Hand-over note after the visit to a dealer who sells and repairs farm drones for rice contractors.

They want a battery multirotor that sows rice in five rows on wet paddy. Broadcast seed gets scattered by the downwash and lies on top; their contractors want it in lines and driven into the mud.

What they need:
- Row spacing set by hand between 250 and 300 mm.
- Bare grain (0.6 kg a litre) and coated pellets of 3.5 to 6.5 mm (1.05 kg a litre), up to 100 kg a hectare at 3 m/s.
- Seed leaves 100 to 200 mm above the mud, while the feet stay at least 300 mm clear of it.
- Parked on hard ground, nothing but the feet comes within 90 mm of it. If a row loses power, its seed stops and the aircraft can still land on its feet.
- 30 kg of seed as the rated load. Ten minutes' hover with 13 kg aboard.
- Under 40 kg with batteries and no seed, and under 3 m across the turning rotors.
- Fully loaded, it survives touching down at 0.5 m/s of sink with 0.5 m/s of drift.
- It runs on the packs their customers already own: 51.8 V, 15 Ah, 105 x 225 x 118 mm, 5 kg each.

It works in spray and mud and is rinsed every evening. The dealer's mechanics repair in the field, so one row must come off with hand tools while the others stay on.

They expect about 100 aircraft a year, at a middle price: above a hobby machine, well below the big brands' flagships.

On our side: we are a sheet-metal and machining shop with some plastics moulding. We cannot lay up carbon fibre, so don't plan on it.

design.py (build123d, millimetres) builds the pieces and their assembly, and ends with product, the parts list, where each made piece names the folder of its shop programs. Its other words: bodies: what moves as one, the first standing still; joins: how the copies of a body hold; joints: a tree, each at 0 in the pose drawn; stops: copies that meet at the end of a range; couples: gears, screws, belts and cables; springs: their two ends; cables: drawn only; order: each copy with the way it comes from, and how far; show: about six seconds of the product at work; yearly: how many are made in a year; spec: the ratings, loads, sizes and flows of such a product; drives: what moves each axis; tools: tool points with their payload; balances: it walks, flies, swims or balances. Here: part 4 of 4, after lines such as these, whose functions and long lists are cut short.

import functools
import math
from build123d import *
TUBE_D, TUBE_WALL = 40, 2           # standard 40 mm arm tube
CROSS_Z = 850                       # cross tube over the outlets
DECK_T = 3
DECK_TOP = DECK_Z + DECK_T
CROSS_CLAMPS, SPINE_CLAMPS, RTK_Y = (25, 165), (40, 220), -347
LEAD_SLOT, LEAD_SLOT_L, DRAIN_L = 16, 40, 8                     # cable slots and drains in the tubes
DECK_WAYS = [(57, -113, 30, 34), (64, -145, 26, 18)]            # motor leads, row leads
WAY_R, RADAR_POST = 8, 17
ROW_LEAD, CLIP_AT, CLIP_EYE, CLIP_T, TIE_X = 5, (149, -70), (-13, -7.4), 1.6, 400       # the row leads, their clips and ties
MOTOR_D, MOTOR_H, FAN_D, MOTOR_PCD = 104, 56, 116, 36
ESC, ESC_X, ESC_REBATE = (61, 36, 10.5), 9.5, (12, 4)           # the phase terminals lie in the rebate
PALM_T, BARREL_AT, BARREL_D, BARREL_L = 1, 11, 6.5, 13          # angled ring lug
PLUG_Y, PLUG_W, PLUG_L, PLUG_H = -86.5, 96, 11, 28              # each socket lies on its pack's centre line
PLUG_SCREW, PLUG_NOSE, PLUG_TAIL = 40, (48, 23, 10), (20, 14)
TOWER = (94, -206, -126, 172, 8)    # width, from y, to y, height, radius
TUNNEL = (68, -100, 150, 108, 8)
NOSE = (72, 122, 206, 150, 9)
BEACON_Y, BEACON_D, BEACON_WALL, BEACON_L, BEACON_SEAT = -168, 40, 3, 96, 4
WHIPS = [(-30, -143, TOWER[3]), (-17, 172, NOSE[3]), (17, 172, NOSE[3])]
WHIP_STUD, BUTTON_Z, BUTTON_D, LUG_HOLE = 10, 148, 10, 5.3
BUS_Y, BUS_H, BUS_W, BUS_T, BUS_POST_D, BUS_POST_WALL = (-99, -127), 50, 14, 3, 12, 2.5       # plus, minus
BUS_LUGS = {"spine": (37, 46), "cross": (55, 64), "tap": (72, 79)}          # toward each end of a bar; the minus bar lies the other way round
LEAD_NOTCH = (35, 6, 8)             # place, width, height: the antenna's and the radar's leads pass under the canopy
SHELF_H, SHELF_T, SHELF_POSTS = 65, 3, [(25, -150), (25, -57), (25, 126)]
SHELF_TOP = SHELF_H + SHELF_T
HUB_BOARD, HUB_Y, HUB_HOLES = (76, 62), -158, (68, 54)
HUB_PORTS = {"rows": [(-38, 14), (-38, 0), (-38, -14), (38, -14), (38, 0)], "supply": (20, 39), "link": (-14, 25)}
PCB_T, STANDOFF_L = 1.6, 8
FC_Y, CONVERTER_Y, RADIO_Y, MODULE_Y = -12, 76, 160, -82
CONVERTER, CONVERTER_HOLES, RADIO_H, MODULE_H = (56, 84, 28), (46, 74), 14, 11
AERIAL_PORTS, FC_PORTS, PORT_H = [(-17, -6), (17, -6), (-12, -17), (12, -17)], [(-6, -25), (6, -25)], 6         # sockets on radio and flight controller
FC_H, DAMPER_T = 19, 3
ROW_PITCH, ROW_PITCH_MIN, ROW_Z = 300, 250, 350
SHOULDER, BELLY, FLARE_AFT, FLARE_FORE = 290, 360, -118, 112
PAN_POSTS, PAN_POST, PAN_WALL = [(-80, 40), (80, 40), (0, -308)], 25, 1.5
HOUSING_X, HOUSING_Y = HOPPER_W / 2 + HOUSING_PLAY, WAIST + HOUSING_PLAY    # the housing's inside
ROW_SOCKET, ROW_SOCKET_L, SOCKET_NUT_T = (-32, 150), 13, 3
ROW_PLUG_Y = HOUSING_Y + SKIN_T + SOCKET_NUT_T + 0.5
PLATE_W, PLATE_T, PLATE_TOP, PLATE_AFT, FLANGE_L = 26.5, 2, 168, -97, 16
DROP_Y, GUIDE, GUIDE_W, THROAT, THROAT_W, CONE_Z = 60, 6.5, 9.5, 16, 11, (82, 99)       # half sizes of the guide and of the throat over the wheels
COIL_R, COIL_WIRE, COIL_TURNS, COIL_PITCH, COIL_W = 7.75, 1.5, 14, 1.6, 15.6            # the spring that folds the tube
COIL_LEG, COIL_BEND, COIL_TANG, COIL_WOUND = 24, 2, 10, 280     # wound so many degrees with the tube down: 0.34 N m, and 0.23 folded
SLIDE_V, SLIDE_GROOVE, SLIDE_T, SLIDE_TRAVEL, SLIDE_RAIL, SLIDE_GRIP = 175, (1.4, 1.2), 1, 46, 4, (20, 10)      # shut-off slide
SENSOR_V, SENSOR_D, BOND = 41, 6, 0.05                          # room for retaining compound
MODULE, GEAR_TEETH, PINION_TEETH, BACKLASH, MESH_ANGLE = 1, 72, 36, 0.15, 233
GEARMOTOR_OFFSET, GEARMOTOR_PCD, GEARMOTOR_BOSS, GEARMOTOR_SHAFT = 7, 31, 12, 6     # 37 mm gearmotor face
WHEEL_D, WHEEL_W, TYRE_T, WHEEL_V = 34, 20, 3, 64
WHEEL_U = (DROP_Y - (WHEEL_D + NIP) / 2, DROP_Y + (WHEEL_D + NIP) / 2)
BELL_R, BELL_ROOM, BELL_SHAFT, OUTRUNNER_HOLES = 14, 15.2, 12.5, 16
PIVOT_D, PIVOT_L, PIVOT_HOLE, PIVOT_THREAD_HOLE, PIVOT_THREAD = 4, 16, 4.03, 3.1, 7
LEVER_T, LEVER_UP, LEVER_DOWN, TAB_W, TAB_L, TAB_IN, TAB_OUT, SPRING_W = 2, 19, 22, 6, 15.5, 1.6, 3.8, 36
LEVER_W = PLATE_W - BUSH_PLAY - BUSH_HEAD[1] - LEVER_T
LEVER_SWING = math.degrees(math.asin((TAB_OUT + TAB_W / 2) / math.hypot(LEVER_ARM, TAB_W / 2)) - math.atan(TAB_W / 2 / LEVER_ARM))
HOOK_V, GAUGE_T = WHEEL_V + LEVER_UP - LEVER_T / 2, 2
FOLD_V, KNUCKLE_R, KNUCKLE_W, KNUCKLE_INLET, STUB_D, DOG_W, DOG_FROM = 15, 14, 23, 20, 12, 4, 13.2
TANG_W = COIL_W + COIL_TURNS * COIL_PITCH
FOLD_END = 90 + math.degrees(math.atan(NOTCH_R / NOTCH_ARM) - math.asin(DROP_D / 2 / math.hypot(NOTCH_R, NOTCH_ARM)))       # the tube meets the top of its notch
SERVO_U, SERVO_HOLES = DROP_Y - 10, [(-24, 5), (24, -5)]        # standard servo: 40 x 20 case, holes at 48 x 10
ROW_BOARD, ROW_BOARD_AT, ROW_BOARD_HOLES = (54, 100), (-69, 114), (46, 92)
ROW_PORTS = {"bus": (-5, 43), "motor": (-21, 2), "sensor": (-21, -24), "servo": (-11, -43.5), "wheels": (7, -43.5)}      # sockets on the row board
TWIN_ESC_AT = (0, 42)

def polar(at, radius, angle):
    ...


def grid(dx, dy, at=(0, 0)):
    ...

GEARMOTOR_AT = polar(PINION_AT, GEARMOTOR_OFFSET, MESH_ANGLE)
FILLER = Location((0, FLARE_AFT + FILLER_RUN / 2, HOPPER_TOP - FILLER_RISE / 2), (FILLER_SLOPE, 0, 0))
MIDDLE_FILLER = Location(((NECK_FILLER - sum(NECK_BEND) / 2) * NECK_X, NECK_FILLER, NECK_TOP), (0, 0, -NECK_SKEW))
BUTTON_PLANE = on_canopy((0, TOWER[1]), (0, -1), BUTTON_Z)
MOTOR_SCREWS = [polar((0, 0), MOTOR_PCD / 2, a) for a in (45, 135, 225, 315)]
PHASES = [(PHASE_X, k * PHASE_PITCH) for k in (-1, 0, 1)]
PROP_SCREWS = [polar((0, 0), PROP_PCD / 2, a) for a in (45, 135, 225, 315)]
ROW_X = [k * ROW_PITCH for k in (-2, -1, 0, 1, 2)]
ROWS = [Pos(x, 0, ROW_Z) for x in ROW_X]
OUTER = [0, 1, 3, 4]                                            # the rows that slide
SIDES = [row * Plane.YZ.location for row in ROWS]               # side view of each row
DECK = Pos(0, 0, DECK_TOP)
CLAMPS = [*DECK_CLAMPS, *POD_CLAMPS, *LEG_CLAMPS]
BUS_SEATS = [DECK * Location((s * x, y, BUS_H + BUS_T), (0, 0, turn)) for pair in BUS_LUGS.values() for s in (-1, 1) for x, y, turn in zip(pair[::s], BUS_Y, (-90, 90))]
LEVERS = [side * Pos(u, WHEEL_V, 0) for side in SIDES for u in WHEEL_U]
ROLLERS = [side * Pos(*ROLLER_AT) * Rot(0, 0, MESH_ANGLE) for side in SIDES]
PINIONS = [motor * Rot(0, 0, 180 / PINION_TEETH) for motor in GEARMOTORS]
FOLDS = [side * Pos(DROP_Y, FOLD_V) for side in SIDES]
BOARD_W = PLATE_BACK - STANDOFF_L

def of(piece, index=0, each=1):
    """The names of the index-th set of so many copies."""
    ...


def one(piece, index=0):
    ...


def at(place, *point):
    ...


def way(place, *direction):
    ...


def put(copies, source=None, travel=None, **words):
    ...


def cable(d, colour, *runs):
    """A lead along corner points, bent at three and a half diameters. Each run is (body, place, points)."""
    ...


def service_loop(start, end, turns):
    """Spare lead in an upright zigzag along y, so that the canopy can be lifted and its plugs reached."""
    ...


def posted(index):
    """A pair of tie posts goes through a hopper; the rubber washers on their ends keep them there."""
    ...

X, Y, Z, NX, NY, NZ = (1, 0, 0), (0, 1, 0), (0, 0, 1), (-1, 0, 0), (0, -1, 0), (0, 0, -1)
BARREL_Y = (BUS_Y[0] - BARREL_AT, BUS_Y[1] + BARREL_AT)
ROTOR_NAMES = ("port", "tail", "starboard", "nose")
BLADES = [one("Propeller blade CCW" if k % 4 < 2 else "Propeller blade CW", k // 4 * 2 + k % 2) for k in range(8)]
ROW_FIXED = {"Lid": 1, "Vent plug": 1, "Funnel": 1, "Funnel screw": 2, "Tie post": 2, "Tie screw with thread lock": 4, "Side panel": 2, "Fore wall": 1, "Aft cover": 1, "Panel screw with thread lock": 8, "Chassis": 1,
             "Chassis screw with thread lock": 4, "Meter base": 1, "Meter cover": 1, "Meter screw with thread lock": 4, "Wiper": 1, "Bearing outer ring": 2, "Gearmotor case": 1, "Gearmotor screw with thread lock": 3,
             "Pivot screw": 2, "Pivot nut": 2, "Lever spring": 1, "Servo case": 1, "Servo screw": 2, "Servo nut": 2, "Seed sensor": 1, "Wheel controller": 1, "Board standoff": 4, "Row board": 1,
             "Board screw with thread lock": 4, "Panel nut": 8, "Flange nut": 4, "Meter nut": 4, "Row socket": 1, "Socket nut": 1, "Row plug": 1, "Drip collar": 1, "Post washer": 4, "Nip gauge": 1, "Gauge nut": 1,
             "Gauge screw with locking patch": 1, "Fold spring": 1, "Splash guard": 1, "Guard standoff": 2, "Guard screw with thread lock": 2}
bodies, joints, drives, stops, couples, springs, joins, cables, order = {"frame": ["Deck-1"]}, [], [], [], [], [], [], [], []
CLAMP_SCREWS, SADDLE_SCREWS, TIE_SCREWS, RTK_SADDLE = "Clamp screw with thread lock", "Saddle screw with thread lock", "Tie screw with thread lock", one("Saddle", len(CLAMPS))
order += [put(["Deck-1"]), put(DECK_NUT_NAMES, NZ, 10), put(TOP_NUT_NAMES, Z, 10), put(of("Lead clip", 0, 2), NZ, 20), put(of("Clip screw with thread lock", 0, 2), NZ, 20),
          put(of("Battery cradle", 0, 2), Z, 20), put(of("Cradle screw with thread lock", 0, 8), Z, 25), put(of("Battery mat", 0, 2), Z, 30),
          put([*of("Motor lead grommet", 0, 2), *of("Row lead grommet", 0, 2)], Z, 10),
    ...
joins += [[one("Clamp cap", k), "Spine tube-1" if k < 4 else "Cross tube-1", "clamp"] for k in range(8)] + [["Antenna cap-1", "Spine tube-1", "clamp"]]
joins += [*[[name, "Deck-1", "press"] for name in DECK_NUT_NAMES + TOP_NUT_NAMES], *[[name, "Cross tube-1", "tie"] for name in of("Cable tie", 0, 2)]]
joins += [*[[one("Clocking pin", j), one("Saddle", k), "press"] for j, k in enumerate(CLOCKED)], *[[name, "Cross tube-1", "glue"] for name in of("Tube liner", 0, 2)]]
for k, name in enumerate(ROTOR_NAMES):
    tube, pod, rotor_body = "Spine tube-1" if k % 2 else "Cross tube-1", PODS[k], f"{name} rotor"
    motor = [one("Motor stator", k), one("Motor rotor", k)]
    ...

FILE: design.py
for k, x in enumerate(ROW_X):
    n, side = k + 1, SIDES[k]
    unit, hung = (f"row {n}", OUTER.index(k)) if k in OUTER else ("frame", None)
    roller_body, pinion_body, tube_body, slide_body, slide_name = f"roller {n}", f"pinion {n}", f"tube {n}", f"shut-off {n}", one("Shut-off slide", k)
    hopper_name = one("Hopper", hung) if k in OUTER else "Middle hopper-1"
    gearmotor_pair, servo_pair = [one("Gearmotor case", k), one("Gearmotor shaft", k)], [one("Servo case", k), one("Servo output", k)]
    if k in OUTER:
        clamp, travel = one("Clamp cap", len(CLAMPS) + hung), (2 - k) * (ROW_PITCH - ROW_PITCH_MIN)
        bodies[unit] = [hopper_name, clamp, one("Hanger", hung), one("Guide pin", hung), one("Nut plate", hung), *of(CLAMP_SCREWS, len(CLAMPS) + hung, 2), *of("Hanger screw with thread lock", hung, 4),
                        *[name for piece, each in ROW_FIXED.items() for name in of(piece, k, each)]]
        joints.append({"name": unit, "type": "slide", "on": "frame", "moves": unit, "at": [x, 0, CROSS_Z], "axis": X, "range": sorted((0, travel)), "holds_by": [clamp, "Cross tube-1"]})
        stops += [{"joint": unit, "at": end, "between": [one("Guide pin", hung), "Cross tube-1"]} for end in (0, travel)]
        joins.append([one("Guide pin", hung), one("Hanger", hung), "press"])
    bodies[roller_body] = [one("Roller shaft", k), one("Roller", k), one("Roller gear", k), one("Gear pin", k), *of("Bearing inner ring", k, 2)]
    bodies[pinion_body] = [gearmotor_pair[1], one("Pinion", k), one("Pinion set screw with thread lock", k)]
    bodies[tube_body] = [one("Knuckle", k), one("Drop tube", k), servo_pair[1]]
    bodies[slide_body] = [slide_name]
    joints += [{"name": roller_body, "type": "hinge", "on": unit, "moves": roller_body, "at": at(ROLLERS[k]), "axis": X},
               {"name": pinion_body, "type": "hinge", "on": unit, "moves": pinion_body, "at": at(PINIONS[k]), "axis": X},
               {"name": tube_body, "type": "hinge", "on": unit, "moves": tube_body, "at": at(FOLDS[k]), "axis": NX, "range": [0, round(FOLD_END, 1)]},
               {"name": slide_body, "type": "slide", "on": unit, "moves": slide_body, "at": at(side, 0, SLIDE_V, 0), "axis": Y, "range": [0, SLIDE_TRAVEL], "holds_by": [one("Wiper", k), slide_name]}]
    stops += [{"joint": tube_body, "at": round(FOLD_END, 1), "between": [one("Drop tube", k), one("Aft cover", k)]},
              *[{"joint": slide_body, "at": end, "between": [slide_name, one("Meter base", k)]} for end in (0, SLIDE_TRAVEL)]]
    springs.append({"copy": one("Fold spring", k), "from": [unit, at(FOLDS[k], -COIL_R, COIL_LEG, -COIL_W)], "to": [tube_body, at(FOLDS[k], COIL_BEND + COIL_TANG - COIL_R, -COIL_BEND, -TANG_W)]})
    couples.append({"follows": roller_body, "drive": pinion_body, "ratio": -PINION_TEETH / GEAR_TEETH, "between": [one("Roller gear", k), one("Pinion", k)]})
    drives += [{"joint": pinion_body, "by": gearmotor_pair, "rated": 0.25, "peak": 1, "speed": 260 * 6, "brake": False},
               {"joint": tube_body, "by": servo_pair, "rated": 0.4, "peak": 1.15, "speed": 300, "brake": False}]
    for j, end in ((2 * k, "aft"), (2 * k + 1, "fore")):
        lever_body, wheel_body, motor = f"{end} lever {n}", f"{end} wheel {n}", [one("Wheel motor stator", j), one("Wheel motor rotor", j)]
        bodies[lever_body] = [one("Lever", j), one("Lever bush", j), motor[0], *of("Wheel motor screw with thread lock", j, 2)]
        bodies[wheel_body] = [motor[1], one("Ejector wheel", j), one("Ejector tyre", j), one("Wheel nut", j)]
        joints += [{"name": lever_body, "type": "hinge", "on": unit, "moves": lever_body, "at": at(LEVERS[j], 0, -LEVER_DOWN, PLATE_W - PIVOT_L / 2), "axis": NX if j % 2 else X, "range": [0, round(LEVER_SWING, 1)]},
                   {"name": wheel_body, "type": "hinge", "on": lever_body, "moves": wheel_body, "at": at(LEVERS[j]), "axis": X if j % 2 else NX}]
        stops += [{"joint": lever_body, "at": angle, "between": [one("Lever", j), one(piece, k)]} for angle, piece in ((0, "Nip gauge"), (round(LEVER_SWING, 1), "Chassis"))]
        drives.append({"joint": wheel_body, "by": motor, "rated": 0.018, "peak": 0.06, "speed": 8000 * 6, "brake": False})
        joins += [[one("Ejector tyre", j), one("Ejector wheel", j), "glue"], [one("Bearing outer ring", j), one("Meter cover" if j % 2 else "Meter base", k), "glue"]]
        joins.append([one("Lever bush", j), one("Lever", j), "stake"])
        order.append({"group": lever_body, "steps": [put([one("Lever", j)]), put([one("Lever bush", j)], NX, 10)]})
    springs.append({"copy": one("Lever spring", k), "from": [f"aft lever {n}", at(side, WHEEL_U[0] + TAB_W / 2, HOOK_V, SPRING_W)], "to": [f"fore lever {n}", at(side, WHEEL_U[1] - TAB_W / 2, HOOK_V, SPRING_W)]})
    joins += [[one("Lid", k), hopper_name, "snap"], [one("Vent plug", k), hopper_name, "snap"], [one("Drop tube", k), one("Knuckle", k), "glue"], [one("Seed sensor", k), one("Meter cover", k), "glue"],
              [one("Wheel controller", k), one("Chassis", k), "glue"], *[[name, one("Chassis", k), "press"] for piece in ("Board standoff", "Meter nut", "Flange nut") for name in of(piece, k, 4)],
              *[[name, one("Aft cover" if j > 3 else "Fore wall", k), "press"] for j, name in enumerate(of("Panel nut", k, 8))], *[[one("Gear pin", k), one(piece, k), "press"] for piece in ("Roller shaft", "Roller gear")],
              [one("Gauge nut", k), one("Chassis", k), "press"], *[[name, one("Splash guard", k), "press"] for name in of("Guard standoff", k, 2)], [one("Drip collar", k), hopper_name, "press"]]
    bearing = lambda j: [one("Bearing outer ring", j), one("Bearing inner ring", j)]
    panel_screws, panel_nuts = of("Panel screw with thread lock", k, 8), of("Panel nut", k, 8)
    order += [*[{"group": f"{wall.lower()} {n}", "steps": [put([one(wall, k)]), put(nuts[::2], X, 10), put(nuts[1::2], NX, 10)]} for wall, nuts in (("Fore wall", panel_nuts[:4]), ("Aft cover", panel_nuts[4:]))],
              {"group": f"meter cover {n}", "steps": [put([one("Meter cover", k)]), put(bearing(2 * k + 1), X, 40), put([one("Seed sensor", k)], NX, 20)]},
              {"group": f"guard {n}", "steps": [put([one("Splash guard", k)]), put(of("Guard standoff", k, 2), NX, 15)]},
              {"group": f"meter {n}", "steps": [
                  put([one("Chassis", k)]), put([*of("Board standoff", k, 4), *of("Meter nut", k, 4)], X, 30), put(of("Flange nut", k, 4)[:2], Z, 10), put(of("Flange nut", k, 4)[2:], NY, 10),
                  put(servo_pair, X, 40), put(of("Servo screw", k, 2), X, 30), put(of("Servo nut", k, 2), NX, 20),
                  put([one("Gauge nut", k)], NX, 10), put([f"@aft lever {n}"], NX, 30), put([f"@fore lever {n}"], NX, 30), put(of("Pivot screw", k, 2), NX, 30), put(of("Pivot nut", k, 2), X, 20),
                  *[put([one("Wheel motor stator", j), one("Wheel motor rotor", j)], NX, 30) for j in (2 * k, 2 * k + 1)], put(of("Wheel motor screw with thread lock", k, 4), X, 30),
                  put([one("Nip gauge", k)], X, 20), put([one("Gauge screw with locking patch", k)], X, 20), put([f"@guard {n}"], NX, 30), put(of("Guard screw with thread lock", k, 2), X, 20),
                  put([one("Lever spring", k)], X, 20), put(gearmotor_pair, NX, 40), put(of("Gearmotor screw with thread lock", k, 3), X, 30), put([one("Wheel controller", k)], NX, 20),
                  put([one("Meter base", k)], NX, 80), put(bearing(2 * k), NX, 50), put([one("Roller shaft", k)], NX, 90), put([one("Roller", k)], NX, 70),
                  put([one("Wiper", k), one("Knuckle", k), *of("Ejector wheel", k, 2)], NX, 50), put(of("Ejector tyre", k, 2), NX, 30), put(of("Wheel nut", k, 2), NX, 30),
                  put([slide_name], NX, 50), put([f"@meter cover {n}"], NX, 50), put(of("Meter screw with thread lock", k, 4), NX, 60), put([one("Fold spring", k)], NX, 30),
                  put([one("Roller gear", k)], X, 30), put([one("Pinion", k)], X, 30),
                  put([one("Gear pin", k)], way(ROLLERS[k], -1, 0, 0), 20), put([one("Pinion set screw with thread lock", k)], way(PINIONS[k], 1, 0, 0), 12),
                  put([one("Row board", k)], NX, 30), put(of("Board screw with thread lock", k, 4), NX, 20)]},
              {"group": f"housing {n}", "steps": [
                  put([f"@meter {n}"]), put([f"@fore wall {n}"], Y, 40), put(of("Chassis screw with thread lock", k, 4)[2:], Y, 20), put([one("Row socket", k)], NY, 20),
                  put([one("Socket nut", k)], Y, 20), put([one("Row plug", k)], Y, 20),
                  put([one("Side panel", 2 * k + 1)], X, 50), put(of("Chassis screw with thread lock", k, 4)[:2], NZ, 20), put(panel_screws[1:4:2], X, 20)]},
              # The housing goes on with two sides open, so that the spout is seen into the meter's mouth
              {"group": f"unit {n}", "steps": [
                  put([hopper_name]),
                  *([put([one("Nut plate", hung)], path=[[0, 0, -52], [0, -55.5, 0], way(FILLER, 0, 0, 80)]), put([one("Hanger", hung)], Z, 20), put(of("Hanger screw with thread lock", hung, 4), Z, 30),
                     put([one("Guide pin", hung)], Z, 30)] if k in OUTER else posted(len(ROWS))),
                  put([one("Funnel", k)], NZ, 130), put(of("Funnel screw", k, 2)[:1] + [one("Vent plug", k)], NX, 20), put(of("Funnel screw", k, 2)[1:], X, 20), put([one("Drip collar", k)], NZ, 30), *posted(k),
                  put([f"@housing {n}"], NZ, 40), put(of(TIE_SCREWS, k, 4)[1::2], X, 20), put([one("Side panel", 2 * k)], NX, 50), put(panel_screws[0:4:2] + of(TIE_SCREWS, k, 4)[::2], NX, 20),
                  put([f"@aft cover {n}"], NY, 40), put(panel_screws[5::2], X, 20), put(panel_screws[4::2], NX, 20),
                  put([one("Lid", k)], way(FILLER if k in OUTER else MIDDLE_FILLER, 0, 0, 1), 20), put([one("Drop tube", k)], NZ, 40)]},
              put([f"@unit {n}"], NZ, 60),
              *([put([clamp], Z, 40), put(of(CLAMP_SCREWS, len(CLAMPS) + hung, 2), Z, 40)] if k in OUTER
                else [put(of(TIE_SCREWS, len(ROWS), 4)[::2], NX, 20), put(of(TIE_SCREWS, len(ROWS), 4)[1::2], X, 20)])]
    # Inside the row: each lead plugs into the row board, but those of the wheel motors run to their twin controller
    port = {name: (ROW_BOARD_AT[0] - px, ROW_BOARD_AT[1] + py) for name, (px, py) in ROW_PORTS.items()}
    plug = lambda name, w: [(*port[name], w), (*port[name], BOARD_W - PCB_T)]
    base, (gu, gv), (eu, ev) = LEVER_W - 1.6, GEARMOTOR_AT, TWIN_ESC_AT
    cables += [cable(4, "black", (unit, side, [(HOUSING_Y - 12, ROW_SOCKET[1], ROW_SOCKET[0]), (30, ROW_SOCKET[1], ROW_SOCKET[0]), *plug("bus", ROW_SOCKET[0])])),
               cable(3.5, "grey", (unit, side, [(gu - 16.5, gv, -36), (gu - 36, gv, -36), *plug("motor", -22)])),
               cable(3.5, "red", (unit, side, [(eu - 18, ev, base), (eu - 34, ev, base), (port["wheels"][0], ev, -14), *plug("wheels", -14)])),
               cable(3, "black", (unit, side, [(SERVO_U - 20, FOLD_V, 43), (0, FOLD_V, 43), (port["servo"][0], 48, 43), (port["servo"][0], 48, -6), *plug("servo", -6)])),
               cable(2.5, "black", (unit, side, [(DROP_Y, SENSOR_V, -THROAT_W - 18), (DROP_Y, SENSOR_V, -41), (port["sensor"][0], SENSOR_V, -24), *plug("sensor", -12)])),
               cable(2.2, "black", (f"aft lever {n}", side, [(WHEEL_U[0] - 12, WHEEL_V + 3, base)]), (unit, side, [(eu + 8, WHEEL_V + 4, base), (eu + 8, ev + 12, base)])),
               cable(2.2, "black", (f"fore lever {n}", side, [(WHEEL_U[1] - 9, WHEEL_V - 9, base)]), (unit, side, [(DROP_Y - 3, 33.5, base - 1), (eu + 30, 33.5, base - 1), (eu + 18, 33.5, base)]))]
    # From the hub board down through the deck and a clip, under the cross tube and in a slack loop to the row's plug; the two longest are tied to the tube
    s, (px, py) = -1 if k < 3 else 1, HUB_PORTS["rows"][k]
    lane, level, beside = (0, 1, 2, 1, 0)[k], SHELF_H + STANDOFF_L + PCB_T + 5, ((TUBE_D + ROW_LEAD) / 2, CROSS_Z - DECK_TOP)
    down, out = (s * (DECK_WAYS[1][0] + 6 - 6 * lane), DECK_WAYS[1][1] + 5 - 5 * lane), s * (146 - 6 * lane)
    eye_x, eye_z = polar((CLIP_AT[0] + CLIP_EYE[0], CLIP_EYE[1] - DECK_T), 2.9, 330 - 120 * lane)
    along = [(s * 210, 46, beside[1]), (s * (TIE_X - 65), 46, beside[1]), (s * (TIE_X - 25), *beside), (s * (TIE_X + 25), *beside)] if lane == 0 else []
    loop = [(out, 46 - 6 * lane, -56), *along, (x - s * 90, 140, -90 if lane else -26)] if k in OUTER else [(out, 130, -56), (-100, 140, -190)]
    under = [(*down, -19), (s * (106 + 3 * lane), down[1], -19), (s * eye_x, -110, eye_z), (s * eye_x, CLIP_AT[1] + 18, eye_z), (out, -22, -56)]
    cables.append(cable(ROW_LEAD, "black", ("frame", DECK, [(px, HUB_Y + py, level), (*down, level), *under, *loop]),
                        (unit, ROWS[k], [(ROW_SOCKET[0], 140, 286), (ROW_SOCKET[0], ROW_PLUG_Y + 19, 220), (ROW_SOCKET[0], ROW_PLUG_Y + 19, ROW_SOCKET[1] + 26)])))

# The electrics and the canopy, then the propellers and the packs
BAR_NUTS = of("Bar nut", 0, len(BUS_SEATS))
order += [*[{"group": f"bar {k + 1}", "steps": [put([one("Bus bar", k)]), put(BAR_NUTS[k::2], NZ, 10)]} for k in range(2)],
          put([*of("Bus post", 0, 4), *of("Shelf post", 0, 6)], Z, 30), put(["@bar 1"], Z, 40), put(["@bar 2"], Z, 40), put(of("Bar screw with thread lock", 0, 4), Z, 60),
          put(of("Bar lug", 0, len(BUS_SEATS)), Z, 20), put(of("Lug screw with thread lock", 0, len(BUS_SEATS)), Z, 20),
          put(["Belly pan-1"], NZ, CROSS_Z + 10), put(of("Pan screw with locking patch", 0, 3), NZ, 15),
          {"group": "shelf", "steps": [put(["Shelf-1"]), put(of("Hub standoff", 0, 4), NZ, 20), put([*of("Damper", 0, 4), "Power module-1", "Converter-1", "Radio-1"], Z, 20), put(["Flight controller-1"], Z, 20),
                                       put(of("Converter screw with thread lock", 0, 4), NZ, 20)]},
          put(["@shelf"], Z, 40), put(of("Shelf screw with thread lock", 0, 6), Z, 40), put(["Hub board-1"], Z, 30), put(of("Hub board screw with thread lock", 0, 4), Z, 20),
          {"group": "canopy", "steps": [put(["Canopy-1"]), put([*of("Whip antenna", 0, 3), "Beacon tube-1"], Z, 20), put(of("Antenna nut", 0, 3), NZ, 30), put(["GNSS puck-1"], Z, 80),
                                        put(["Arming button-1"], way(BUTTON_PLANE.location, *Z), 20), put(["Button nut-1"], way(BUTTON_PLANE.location, *NZ), 20)]},
          put(["@canopy"], Z, 130), put(of("Canopy washer", 0, 4), Z, 20), put(of("Canopy screw", 0, 4), Z, 20),
          put(of("Propeller adapter", 0, 4), Z, 20), put(of("Adapter screw with thread lock", 0, 16), Z, 30), put(of("Friction washer", 0, 16)[::2], Z, 30), put(BLADES, Z, 30),
          put(of("Friction washer", 0, 16)[1::2], Z, 20), put(of("Blade wave washer", 0, 8), Z, 20), put(of("Propeller bar", 0, 4), Z, 20), put(of("Blade screw with thread lock", 0, 8), Z, 30),
          put(of("Battery", 0, 2), Z, 130), put(of("Battery strap", 0, 4), in_place="tied")]
joins += [*[[name, "Shelf-1", "press"] for name in of("Hub standoff", 0, 4)], *[[name, "Shelf-1", "glue"] for name in (*of("Damper", 0, 4), "Power module-1", "Radio-1")],
          *[[name, one("Bus bar", k % 2), "press"] for k, name in enumerate(BAR_NUTS)],
          *[["Flight controller-1", name, "glue"] for name in of("Damper", 0, 4)], ["Beacon tube-1", "Canopy-1", "glue"], ["GNSS puck-1", "Beacon tube-1", "glue"],
          *[[one("Battery mat", k), one("Battery cradle", k), "glue"] for k in range(2)],
          *[[name, one("Battery", k % 2), "tie"] for k, name in enumerate(of("Battery strap", 0, 4))]]      # the straps close by hook and loop


# Rails and what they feed:
#   51.8 V, 195 A in a hover at the rated load and 520 A peak: two 14S packs in parallel, each with its own 300 A fuse and power button, through its 300 A socket and two copper posts to the bus bars.
#     Bus bars -> ring lugs -> a red and a black 6 mm2 silicone lead to each motor controller (130 A peak) -> three 6 mm2 phases to its motor, and 5 V to its lamp.
#     A grey CAN and PWM lead joins each to the flight controller.
#     The arming button and the radio's kill switch stop every drive through the flight controller; the packs' buttons take the power away.
#   5 V, 5 A: power module on the bus bars, with a fuse in its lead -> flight controller -> radio and RTK receiver, GNSS puck, radar and arming button.
#   24 V, 11 A while sowing and 45 A peak: converter on the bus bars, with a fuse in its lead -> XT60 plug -> hub board, a 10 A fuse in a holder for each row
#     -> four-core lead (24 V and ground of 0.75 mm2, CAN) -> row socket -> row board. A row takes 9 A at the most.
#     Row board: H-bridge, 2 A -> gearmotor and its Hall encoder; 6 V, 3 A -> fold servo; 24 V, 6.3 A and two throttle lines -> wheel controller -> both wheel motors; 3.3 V -> seed sensor.
#     A row that loses its supply or its CAN link lets its servo go, and the fold spring lifts the tube.
# A lead with several cores, supply and return among them, is drawn as one cable, and the small plugs and the fuses in the leads are left out
module_top, hub_level, tap_top = SHELF_TOP + MODULE_H, SHELF_H + STANDOFF_L + PCB_T + 4, BUS_H + BUS_T + BARREL_L
fc_ports = [(x, FC_Y + y, SHELF_TOP + DAMPER_T + FC_H - PORT_H) for x, y in FC_PORTS]
aerials = [(x, RADIO_Y + y, SHELF_TOP + RADIO_H + PORT_H) for x, y in AERIAL_PORTS]
(supply_x, supply_y), notch_x, roof = HUB_PORTS["supply"], LEAD_NOTCH[0], TUNNEL[3] - 7
cables += [cable(d, colour, ("frame", DECK, points)) for d, colour, points in [
    *[(3.5, colour, [(-x, y, tap_top), (-x, y, z), (-26, y + 14, z), (-26, CONVERTER_Y - CONVERTER[1] / 2, z)]) for colour, x, y, z in zip(("red", "black"), BUS_LUGS["tap"][::-1], BARREL_Y, (79, 83))],
    *[(2, colour, [(x, y, tap_top), (x, y, 93), (0, y + 28, 93), (0, y + 28, module_top)]) for colour, x, y in zip(("red", "black"), BUS_LUGS["tap"], BARREL_Y)],
    (3, "red", [(0, MODULE_Y + 18, module_top - 4), (0, FC_Y - 35, module_top - 4)]),
    *[(4, colour, [(26, CONVERTER_Y - CONVERTER[1] / 2, z), (26, -60, z), (supply_x + dx, -100, hub_level), (supply_x + dx, HUB_Y + supply_y, hub_level)]) for colour, dx, z in (("red", 3.6, 82), ("black", -3.6, 77))],
    (3, "grey", [(-15, FC_Y - 35, 80), (-15, -108, 80.5), (HUB_PORTS["link"][0], HUB_Y + HUB_BOARD[1] / 2, hub_level)]),
    *[(2, colour, [(x, FC_Y + 20, SHELF_TOP + DAMPER_T + FC_H), (x, FC_Y + 20, roof), (x, RADIO_Y - 14, roof), (x, RADIO_Y - 14, SHELF_TOP + RADIO_H)]) for colour, x in (("red", -2), ("grey", 2))],
    (3, "black", [fc_ports[0], (*fc_ports[0][:2], roof), *[(-6, y, z) for y, z in ((-196, roof), (-196, 122), (-136, 122), (-136, 143))], (0, BEACON_Y, 160), (0, BEACON_Y, TOWER[3] + BEACON_L - 70)]),
    (2, "black", [fc_ports[1], (*fc_ports[1][:2], roof), *[(6, y, z) for y, z in ((-196, roof), (-196, 122), (-136, 122), (-136, BUTTON_Z))], tuple(BUTTON_PLANE.offset(-19).origin)]),
    *[(2, "black", service_loop(port, (x, y, z - WHIP_STUD), (NOSE[2] - 8, NOSE[1] + 8))) for port, (x, y, z) in zip(aerials, WHIPS[1:])],
    (2, "black", [aerials[2], (*aerials[2][:2], roof), (-12, -110, roof), (WHIPS[0][0], -196, roof), (WHIPS[0][0], -196, 145), (*WHIPS[0][:2], 145), (*WHIPS[0][:2], TOWER[3] - WHIP_STUD)]),
    (2.5, "black", [aerials[3], (*aerials[3][:2], roof), (12, -194, roof), (notch_x, -194, 60), (notch_x, -194, 3), (notch_x, -240, 3), (28, -270, 52), (0, -305, 56), (0, RTK_Y + 17.5, 56)]),
    (2.5, "black", [(-9, FC_Y - 35, 88), (-9, -70, 88), (-18, -194, 92), (-notch_x, -194, 60), (-notch_x, -194, 3), (-notch_x, -270, 3), (-38, -300, -10),
                    (-38, RTK_Y + 13, -10), (-38, RTK_Y + 13, -30), (-19, RTK_Y + 13, -30)])]]

ALUMINIUM, SHEET, BLACK, WHITE, RED = "aluminium 6061-T6", "aluminium 5052-H32", "black anodised", "#eef0f2", "#e0161e"


def made(name, material, finish, **words):
    return {name: {"folder": name.lower().replace(" ", "_").replace("-", "_"), "material": material, "finish": finish, **words}}


def bought(name, what, finish, material, grams, **words):
    return {name: {"bought": what, "finish": finish, "material": material, "grams": grams, **words}}


def thread(d, start, end, male=False, pitch=None):
    return {"male": male, "d": d, "pitch": pitch or {3: 0.5, 4: 0.7, 5: 0.8}[d], "from": list(start), "to": list(end)}


def spacer_threads(length, stud=6):
    return [thread(4, (0, 0, length), (0, 0, length - 10)), thread(4, (0, 0, 0), (0, 0, -stud), True)]


MOTOR = "outrunner motor 9626 100 KV 14S, 5.5 kW, 30 kg thrust, IPX6"
GEARMOTOR = "geared DC motor 37 mm 24 V 15 W 19:1 with Hall sensors"
WHEEL_MOTOR = "brushless outrunner motor 2204 500 KV 24 V 15 W"
SERVO = "waterproof metal-geared servo 6 V 12 kg cm, low profile, with potentiometer, overload clutch and dog horn"
STANDARD = {CLAMP_SCREWS: "ISO4762 M4x20", SADDLE_SCREWS: "ISO7380 M4x10", "Flange screw with thread lock": "ISO4762 M4x16", "Pod screw with thread lock": "ISO4762 M4x10",
            "Leg bolt": "ISO4762 M4x40", "Leg nut": "ISO10511 M4",
            "Motor screw with thread lock": "ISO4762 M4x12", "Adapter screw with thread lock": "ISO4762 M4x20", "Friction washer": "NYLON M12", "Blade screw with thread lock": "ISO4762 M6x16",
            "Stirrup screw with thread lock": "ISO7380 M4x10", "Pan screw with locking patch": "ISO7380 M4x8", "Belly nut": "CLINCH M4", "Clocking pin": "ISO2338 5x6", "Bar nut": "CLINCH M4",
            "Lug screw with thread lock": "ISO7380 M4x8", "Phase screw with thread lock": "ISO7380 M4x6", "Converter screw with thread lock": "ISO7380 M3x8",
            "Gauge nut": "CLINCH M3", "Gauge screw with locking patch": "ISO7380 M3x6", "Guard standoff": "STANDOFF M3x8", "Guard screw with thread lock": "ISO7380 M3x6",
            "Antenna screw with locking patch": "ISO4762 M4x35", "Radar screw with locking patch": "ISO4762 M4x10", "Socket screw with thread lock": "ISO7380 M4x10", "Bar screw with thread lock": "ISO4762 M6x50",
            "Shelf screw with thread lock": "ISO7380 M4x10", "Hub standoff": "STANDOFF M3x8", "Hub board screw with thread lock": "ISO7380 M3x6", "Canopy screw": "ISO7380 M4x10", "Button nut": "ISO4035 M10x0.75",
            "Antenna nut": "ISO4035 M6", "Canopy washer": "DIN137 M4", "Deck nut": "CLINCH M4", "Clip nut": "CLINCH M4", "Clip screw with thread lock": "ISO7380 M4x8",
            "Panel nut": "CLINCH M3", "Flange nut": "CLINCH M3", "Meter nut": "CLINCH M3", "Pivot nut": "ISO10511 M3", "Servo nut": "ISO10511 M3",
            "Guide pin": "ISO2338 5x6", "Hanger screw with thread lock": "ISO4762 M4x12", "Funnel screw": "TAPPING 2.9x9.5", "Tie screw with thread lock": "ISO7380 M4x10",
            "Panel screw with thread lock": "ISO7380 M3x5", "Chassis screw with thread lock": "ISO7380 M3x5", "Meter screw with thread lock": "ISO4762 M3x35", "Bearing outer ring": "BEARING 608", "Bearing inner ring": "BEARING 608",
            "Gearmotor screw with thread lock": "ISO7380 M3x6", "Pinion set screw with thread lock": "ISO4026 M4x6", "Wheel motor screw with thread lock": "ISO7380 M3x6", "Wheel nut": "ISO7040 M5",
            "Servo screw": "ISO7380 M3x10", "Board standoff": "STANDOFF M3x8", "Board screw with thread lock": "ISO7380 M3x6", "Cradle screw with thread lock": "ISO7380 M3x5"}
PLATED, STAINLESS = {"finish": "zinc steel"}, {"finish": "stainless steel", "material": "stainless steel 420"}
pieces = {name: {"bought": what, **(PLATED if what.startswith(("ISO4762", "ISO7380", "ISO4026", "DIN137")) else STAINLESS if what.startswith(("BEARING", "ISO2338")) else {})} for name, what in STANDARD.items()}
for entry in [
    *[made(name, ALUMINIUM, BLACK) for name in ("Deck", "Saddle", "Clamp cap", "Antenna cap", "Leg socket", "Pod floor", "Pod housing", "Hanger", "Drop tube")],
    *[made(name, "aluminium 7075-T6", BLACK) for name in ("Cross tube", "Spine tube", "Propeller adapter", "Propeller bar", "Side leg", "End leg")],
    *[made(name, ALUMINIUM, "anodised aluminium") for name in ("Shelf", "Nut plate", "Tie post", "Ejector wheel", "Pinion")],
    made("Chassis", SHEET, "anodised aluminium"), made("Lever", SHEET, BLACK), made("Battery cradle", SHEET, BLACK), made("Stirrup", SHEET, BLACK), made("Splash guard", SHEET, BLACK),
    made("Shut-off slide", "stainless steel 304", "stainless steel"), made("Nip gauge", "acetal (POM)", "white plastic"), made("Lever bush", "phosphor bronze", "bronze"),
    made("Fold spring", "stainless spring steel 301", "stainless steel"), made("Drip collar", "rubber EPDM", "#dfe2e5 rubber"), made("Tube liner", "PVC", "grey plastic"), made("Belly pan", "ASA", f"{WHITE} plastic"),
    made("Side panel", SHEET, f"{WHITE} paint"), made("Fore wall", SHEET, f"{WHITE} paint"), made("Aft cover", SHEET, f"{RED} paint"),
    made("Hopper", "HDPE", f"{WHITE} plastic"), made("Middle hopper", "HDPE", f"{WHITE} plastic"), made("Lid", "TPU", f"{RED} plastic"), made("Funnel", "PP", "light grey plastic"),
    made("Meter base", "PA6-GF30", "dark grey plastic"), made("Meter cover", "PA6-GF30", "dark grey plastic"), made("Roller", "acetal (POM)", "yellow plastic"),
    made("Roller gear", "acetal (POM)", "white plastic"), made("Roller shaft", "stainless steel 303", "stainless steel"), made("Wiper", "rubber EPDM", "black rubber"), made("Battery mat", "rubber EPDM", "black rubber"),
    made("Ejector tyre", "rubber NBR", "orange rubber"), made("Knuckle", "PA12", "black plastic"), made("Foot", "PA6-GF30", "black plastic"),
    made("Lever spring", "stainless steel 304", "stainless steel"),
    made("Canopy", "ASA", "#c8141c plastic"), made("Beacon tube", "acrylic", "#9ff0c8 plastic"), made("Bus bar", "copper", "tin"), made("Bus post", "copper", "tin"),
    made("Row board", "FR4", "green"), made("Hub board", "FR4", "green"),
    bought("Motor stator", MOTOR, "black paint", "aluminium", 590, threads=[thread(4, (*p, 0), (*p, 10)) for p in MOTOR_SCREWS]),
    bought("Motor rotor", MOTOR, "#45121a paint", "aluminium", 390, threads=[thread(4, (*p, MOTOR_H), (*p, MOTOR_H - 10.5)) for p in PROP_SCREWS]),
    bought("Motor controller", "potted FOC motor controller (ESC) 14S 80 A, 150 A peak, CAN, PWM and 5 V lamp output", "black plastic", "aluminium", 75,
           threads=[thread(4, (*p, ESC_REBATE[1]), (*p, ESC_REBATE[1] + 6)) for p in PHASES]),
    *[bought(name, "angled crimp ring lug M4, to 6 mm2, with insulated barrel", "tin", "copper", 2.5) for name in ("Phase lug", "Bar lug")],
    bought("Blade wave washer", "wave spring washer 13 x 24 x 0.5, free height 1.1, 300 N at 0.7", "stainless steel", "stainless spring steel 301", 1.3),
    bought("Post washer", "rubber washer 8 x 16 x 2", "black rubber", "rubber EPDM", 0.35),
    *[bought(f"Propeller blade {hand}", f"folding propeller blade 36 x 13 inch {hand}, carbon-filled nylon", "#1c1d20 plastic", "PA6-GF30", 95) for hand in ("CCW", "CW")],
    *[bought(name, f"LED navigation lamp 5 V 1 W for a 40 mm tube, {colour}", f"{tint} plastic", "PC", 18)
      for name, colour, tint in (("Port lamp", "red", "#ff7a6a"), ("Starboard lamp", "green", "#1f5c3a"), ("White lamp", "white", "white"))],
    bought("Pan post", "hexagon spacer M4 x 25, male and female", BLACK, "aluminium", 3, threads=spacer_threads(PAN_POST)),
    bought("Radar post", "hexagon spacer M4 x 17, male and female", BLACK, "aluminium", 2, threads=spacer_threads(RADAR_POST, 10)),
    bought("Shelf post", "hexagon spacer M4 x 65, male and female", "red anodised", "aluminium", 7, threads=spacer_threads(SHELF_H)),
    bought("RTK antenna", "RTK helix antenna with mounting foot", "black plastic", "ASA", 30), bought("Radar", "24 GHz terrain radar altimeter 5 V 1.5 W", "black plastic", "PC", 40),
    bought("Battery", "hard-cased lithium battery pack 14S 51.8 V 15 Ah with power button, soft start, 300 A fuse, protection board and thermistor", "#17181b plastic", "PC-ABS V0", 5000),
    bought("Battery strap", "hook-and-loop strap 25 mm", "black fabric", "fabric", 14),
    bought("Battery socket", "two-pole blade battery socket 300 A with M6 terminals", "yellow plastic", "PA6-GF30 V0", 110,
           threads=[*[thread(4, (s * PLUG_SCREW, 0, 0), (s * PLUG_SCREW, 0, 9)) for s in (-1, 1)], *[thread(6, (0, y - PLUG_Y, PLUG_TAIL[1]), (0, y - PLUG_Y, 2), pitch=1) for y in BUS_Y]]),
    bought("Damper", "self-adhesive damping foam pad 14 x 14 x 3", "dark grey foam", "foam", 0.3), bought("Flight controller", "flight controller 5 V 3 W with IMU, barometer and CAN", "dark grey paint", "aluminium", 90),
    bought("Power module", "fused power module 14S to 5 V 5 A with voltage sensing", "black plastic", "PC", 25),
    bought("Converter", "fused step-down DC-DC converter 36-72 V to 24 V 45 A, 96 % efficient", "anodised aluminium", "aluminium", 300,
           threads=[thread(3, (*p, 0), (*p, 7)) for p in grid(*CONVERTER_HOLES)]),
    bought("Radio", "radio link and RTK receiver 5 V 4 W", "black paint", "aluminium", 55),
    bought("GNSS puck", "GNSS and compass puck with LED beacon 5 V 2 W", f"{RED} plastic", "ASA", 55),
    bought("Whip antenna", "stud-mount whip antenna 2.4 GHz with pigtail", "black plastic", "TPE", 10, threads=[thread(6, (0, 0, 0), (0, 0, -WHIP_STUD), True, 1)]),
    bought("Arming button", "sealed push button 10 mm, 5 V 0.1 A", "light grey plastic", "PA6", 3, threads=[thread(BUTTON_D, (0, 0, 0), (0, 0, -12), True, 0.75)]),
    *[bought(f"{name} lead grommet", f"oblong cable grommet {w} x {l} for 3 mm sheet", "black rubber", "rubber EPDM", 1.5) for name, (_, _, w, l) in zip(("Motor", "Row"), DECK_WAYS)],
    bought("Short tube grommet", f"grommet strip for a 2 mm wall, round a slot {LEAD_SLOT} x {LEAD_SLOT_L}", "black rubber", "rubber EPDM", 1),
    bought("Lead clip", "P-clip 11 mm for an M4 screw", "black plastic", "PA6", 1.3), bought("Cable tie", "cable tie 4.8 x 200, weatherproof", "black plastic", "PA6", 1.1),
    bought("Vent plug", "barbed blanking plug for an 8 mm hole", "black rubber", "rubber EPDM", 0.7),
    bought("Gear pin", "slotted spring pin ISO 8752 3 x 18", "stainless steel", "stainless spring steel 301", 0.6),
    bought("Gearmotor case", GEARMOTOR, "zinc steel", "steel", 190, threads=[thread(3, (*p, 0), (*p, -6)) for p in [polar((GEARMOTOR_OFFSET, 0), GEARMOTOR_PCD / 2, a) for a in (0, 120, 240)]]),
    bought("Gearmotor shaft", GEARMOTOR, "steel", "steel", 6.5),
    bought("Pivot screw", "shoulder screw 4 x 16, M3 x 7", "stainless steel", "stainless steel 304", 2.8, threads=[thread(3, (0, 0, 0), (0, 0, -PIVOT_THREAD), True)]),
    bought("Wheel motor stator", WHEEL_MOTOR, "black paint", "aluminium", 13, threads=[thread(3, (0, s * OUTRUNNER_HOLES / 2, 0), (0, s * OUTRUNNER_HOLES / 2, 5.5)) for s in (-1, 1)]),
    bought("Wheel motor rotor", WHEEL_MOTOR, "red anodised", "aluminium", 10, threads=[thread(5, (0, 0, LEVER_W - WHEEL_W / 2 + BELL_SHAFT), (0, 0, LEVER_W - WHEEL_W / 2 + 3.5), True)]),
    bought("Servo case", SERVO, "black plastic", "aluminium", 44), bought("Servo output", SERVO, "steel", "steel", 5),
    bought("Seed sensor", "infrared seed sensor 3.3 V, 6 mm barrel", "black plastic", "PC", 3), bought("Wheel controller", "twin brushless motor controller (ESC) 24 V 2 x 6 A", "blue plastic", "PC", 10),
    bought("Row socket", "M12 panel socket, T-coded, 4 poles, 12 A, IP67", "nickel", "brass", 12, threads=[thread(12, (0, 0, ROW_SOCKET_L), (0, 0, 0), True, 1)]),
    bought("Socket nut", "panel nut M12 x 1", "nickel", "brass", 2.7, threads=[thread(12, (0, 0, 0), (0, 0, SOCKET_NUT_T), False, 1)]),
    bought("Row plug", "M12 angled plug, T-coded, 4 poles, 12 A, IP67", "black plastic", "TPU", 14, threads=[thread(12, (0, 0, 0), (0, 0, 10), False, 1)]),
]:
    pieces.update(entry)


def flying(step, moves):
    return {"move": {**{f"{name} rotor": (-1) ** k * 900 * step for k, name in enumerate(ROTOR_NAMES)}, **moves}, "seconds": 1.3, "steady": True}


def sowing(step):
    return {name: step * turn for n in range(1, 6) for name, turn in ((f"pinion {n}", 540), (f"aft wheel {n}", 1440), (f"fore wheel {n}", 1440))}


def spacing(pitch):
    return {f"row {k + 1}": (2 - k) * (ROW_PITCH - pitch) for k in OUTER}


def folded(angle):
    return {f"tube {n}": angle for n in range(1, 6)}


product = {
    "name": "Five-row rice seeding quadcopter drone",
    "yearly": 100,
    "pieces": pieces, "bodies": bodies, "joins": joins, "joints": joints, "stops": stops, "couples": couples, "springs": springs, "drives": drives, "cables": cables, "order": order,
    "tools": [{"on": "Middle hopper-1", "at": [0, 0, ROW_Z + BELLY], "payload_kg": 30}],
    "balances": True,
    "show": [flying(1, sowing(1)), flying(2, sowing(2)), flying(3, folded(90)), *[{"move": spacing(pitch), "seconds": 0.6} for pitch in (ROW_PITCH_MIN, ROW_PITCH)], flying(4, folded(0))],
    "spec": {"grams": 36000,        # an estimate: empty, with its packs
             "volts": 51.8, "watts": 6500, "run_hours": 0.17,       # in a hover with 13 kg of seed
             "use": "aircraft, outdoor",
             "loads": [{"on": one("Funnel", k), "newtons": 60, "way": NZ} for k in range(5)]},
}
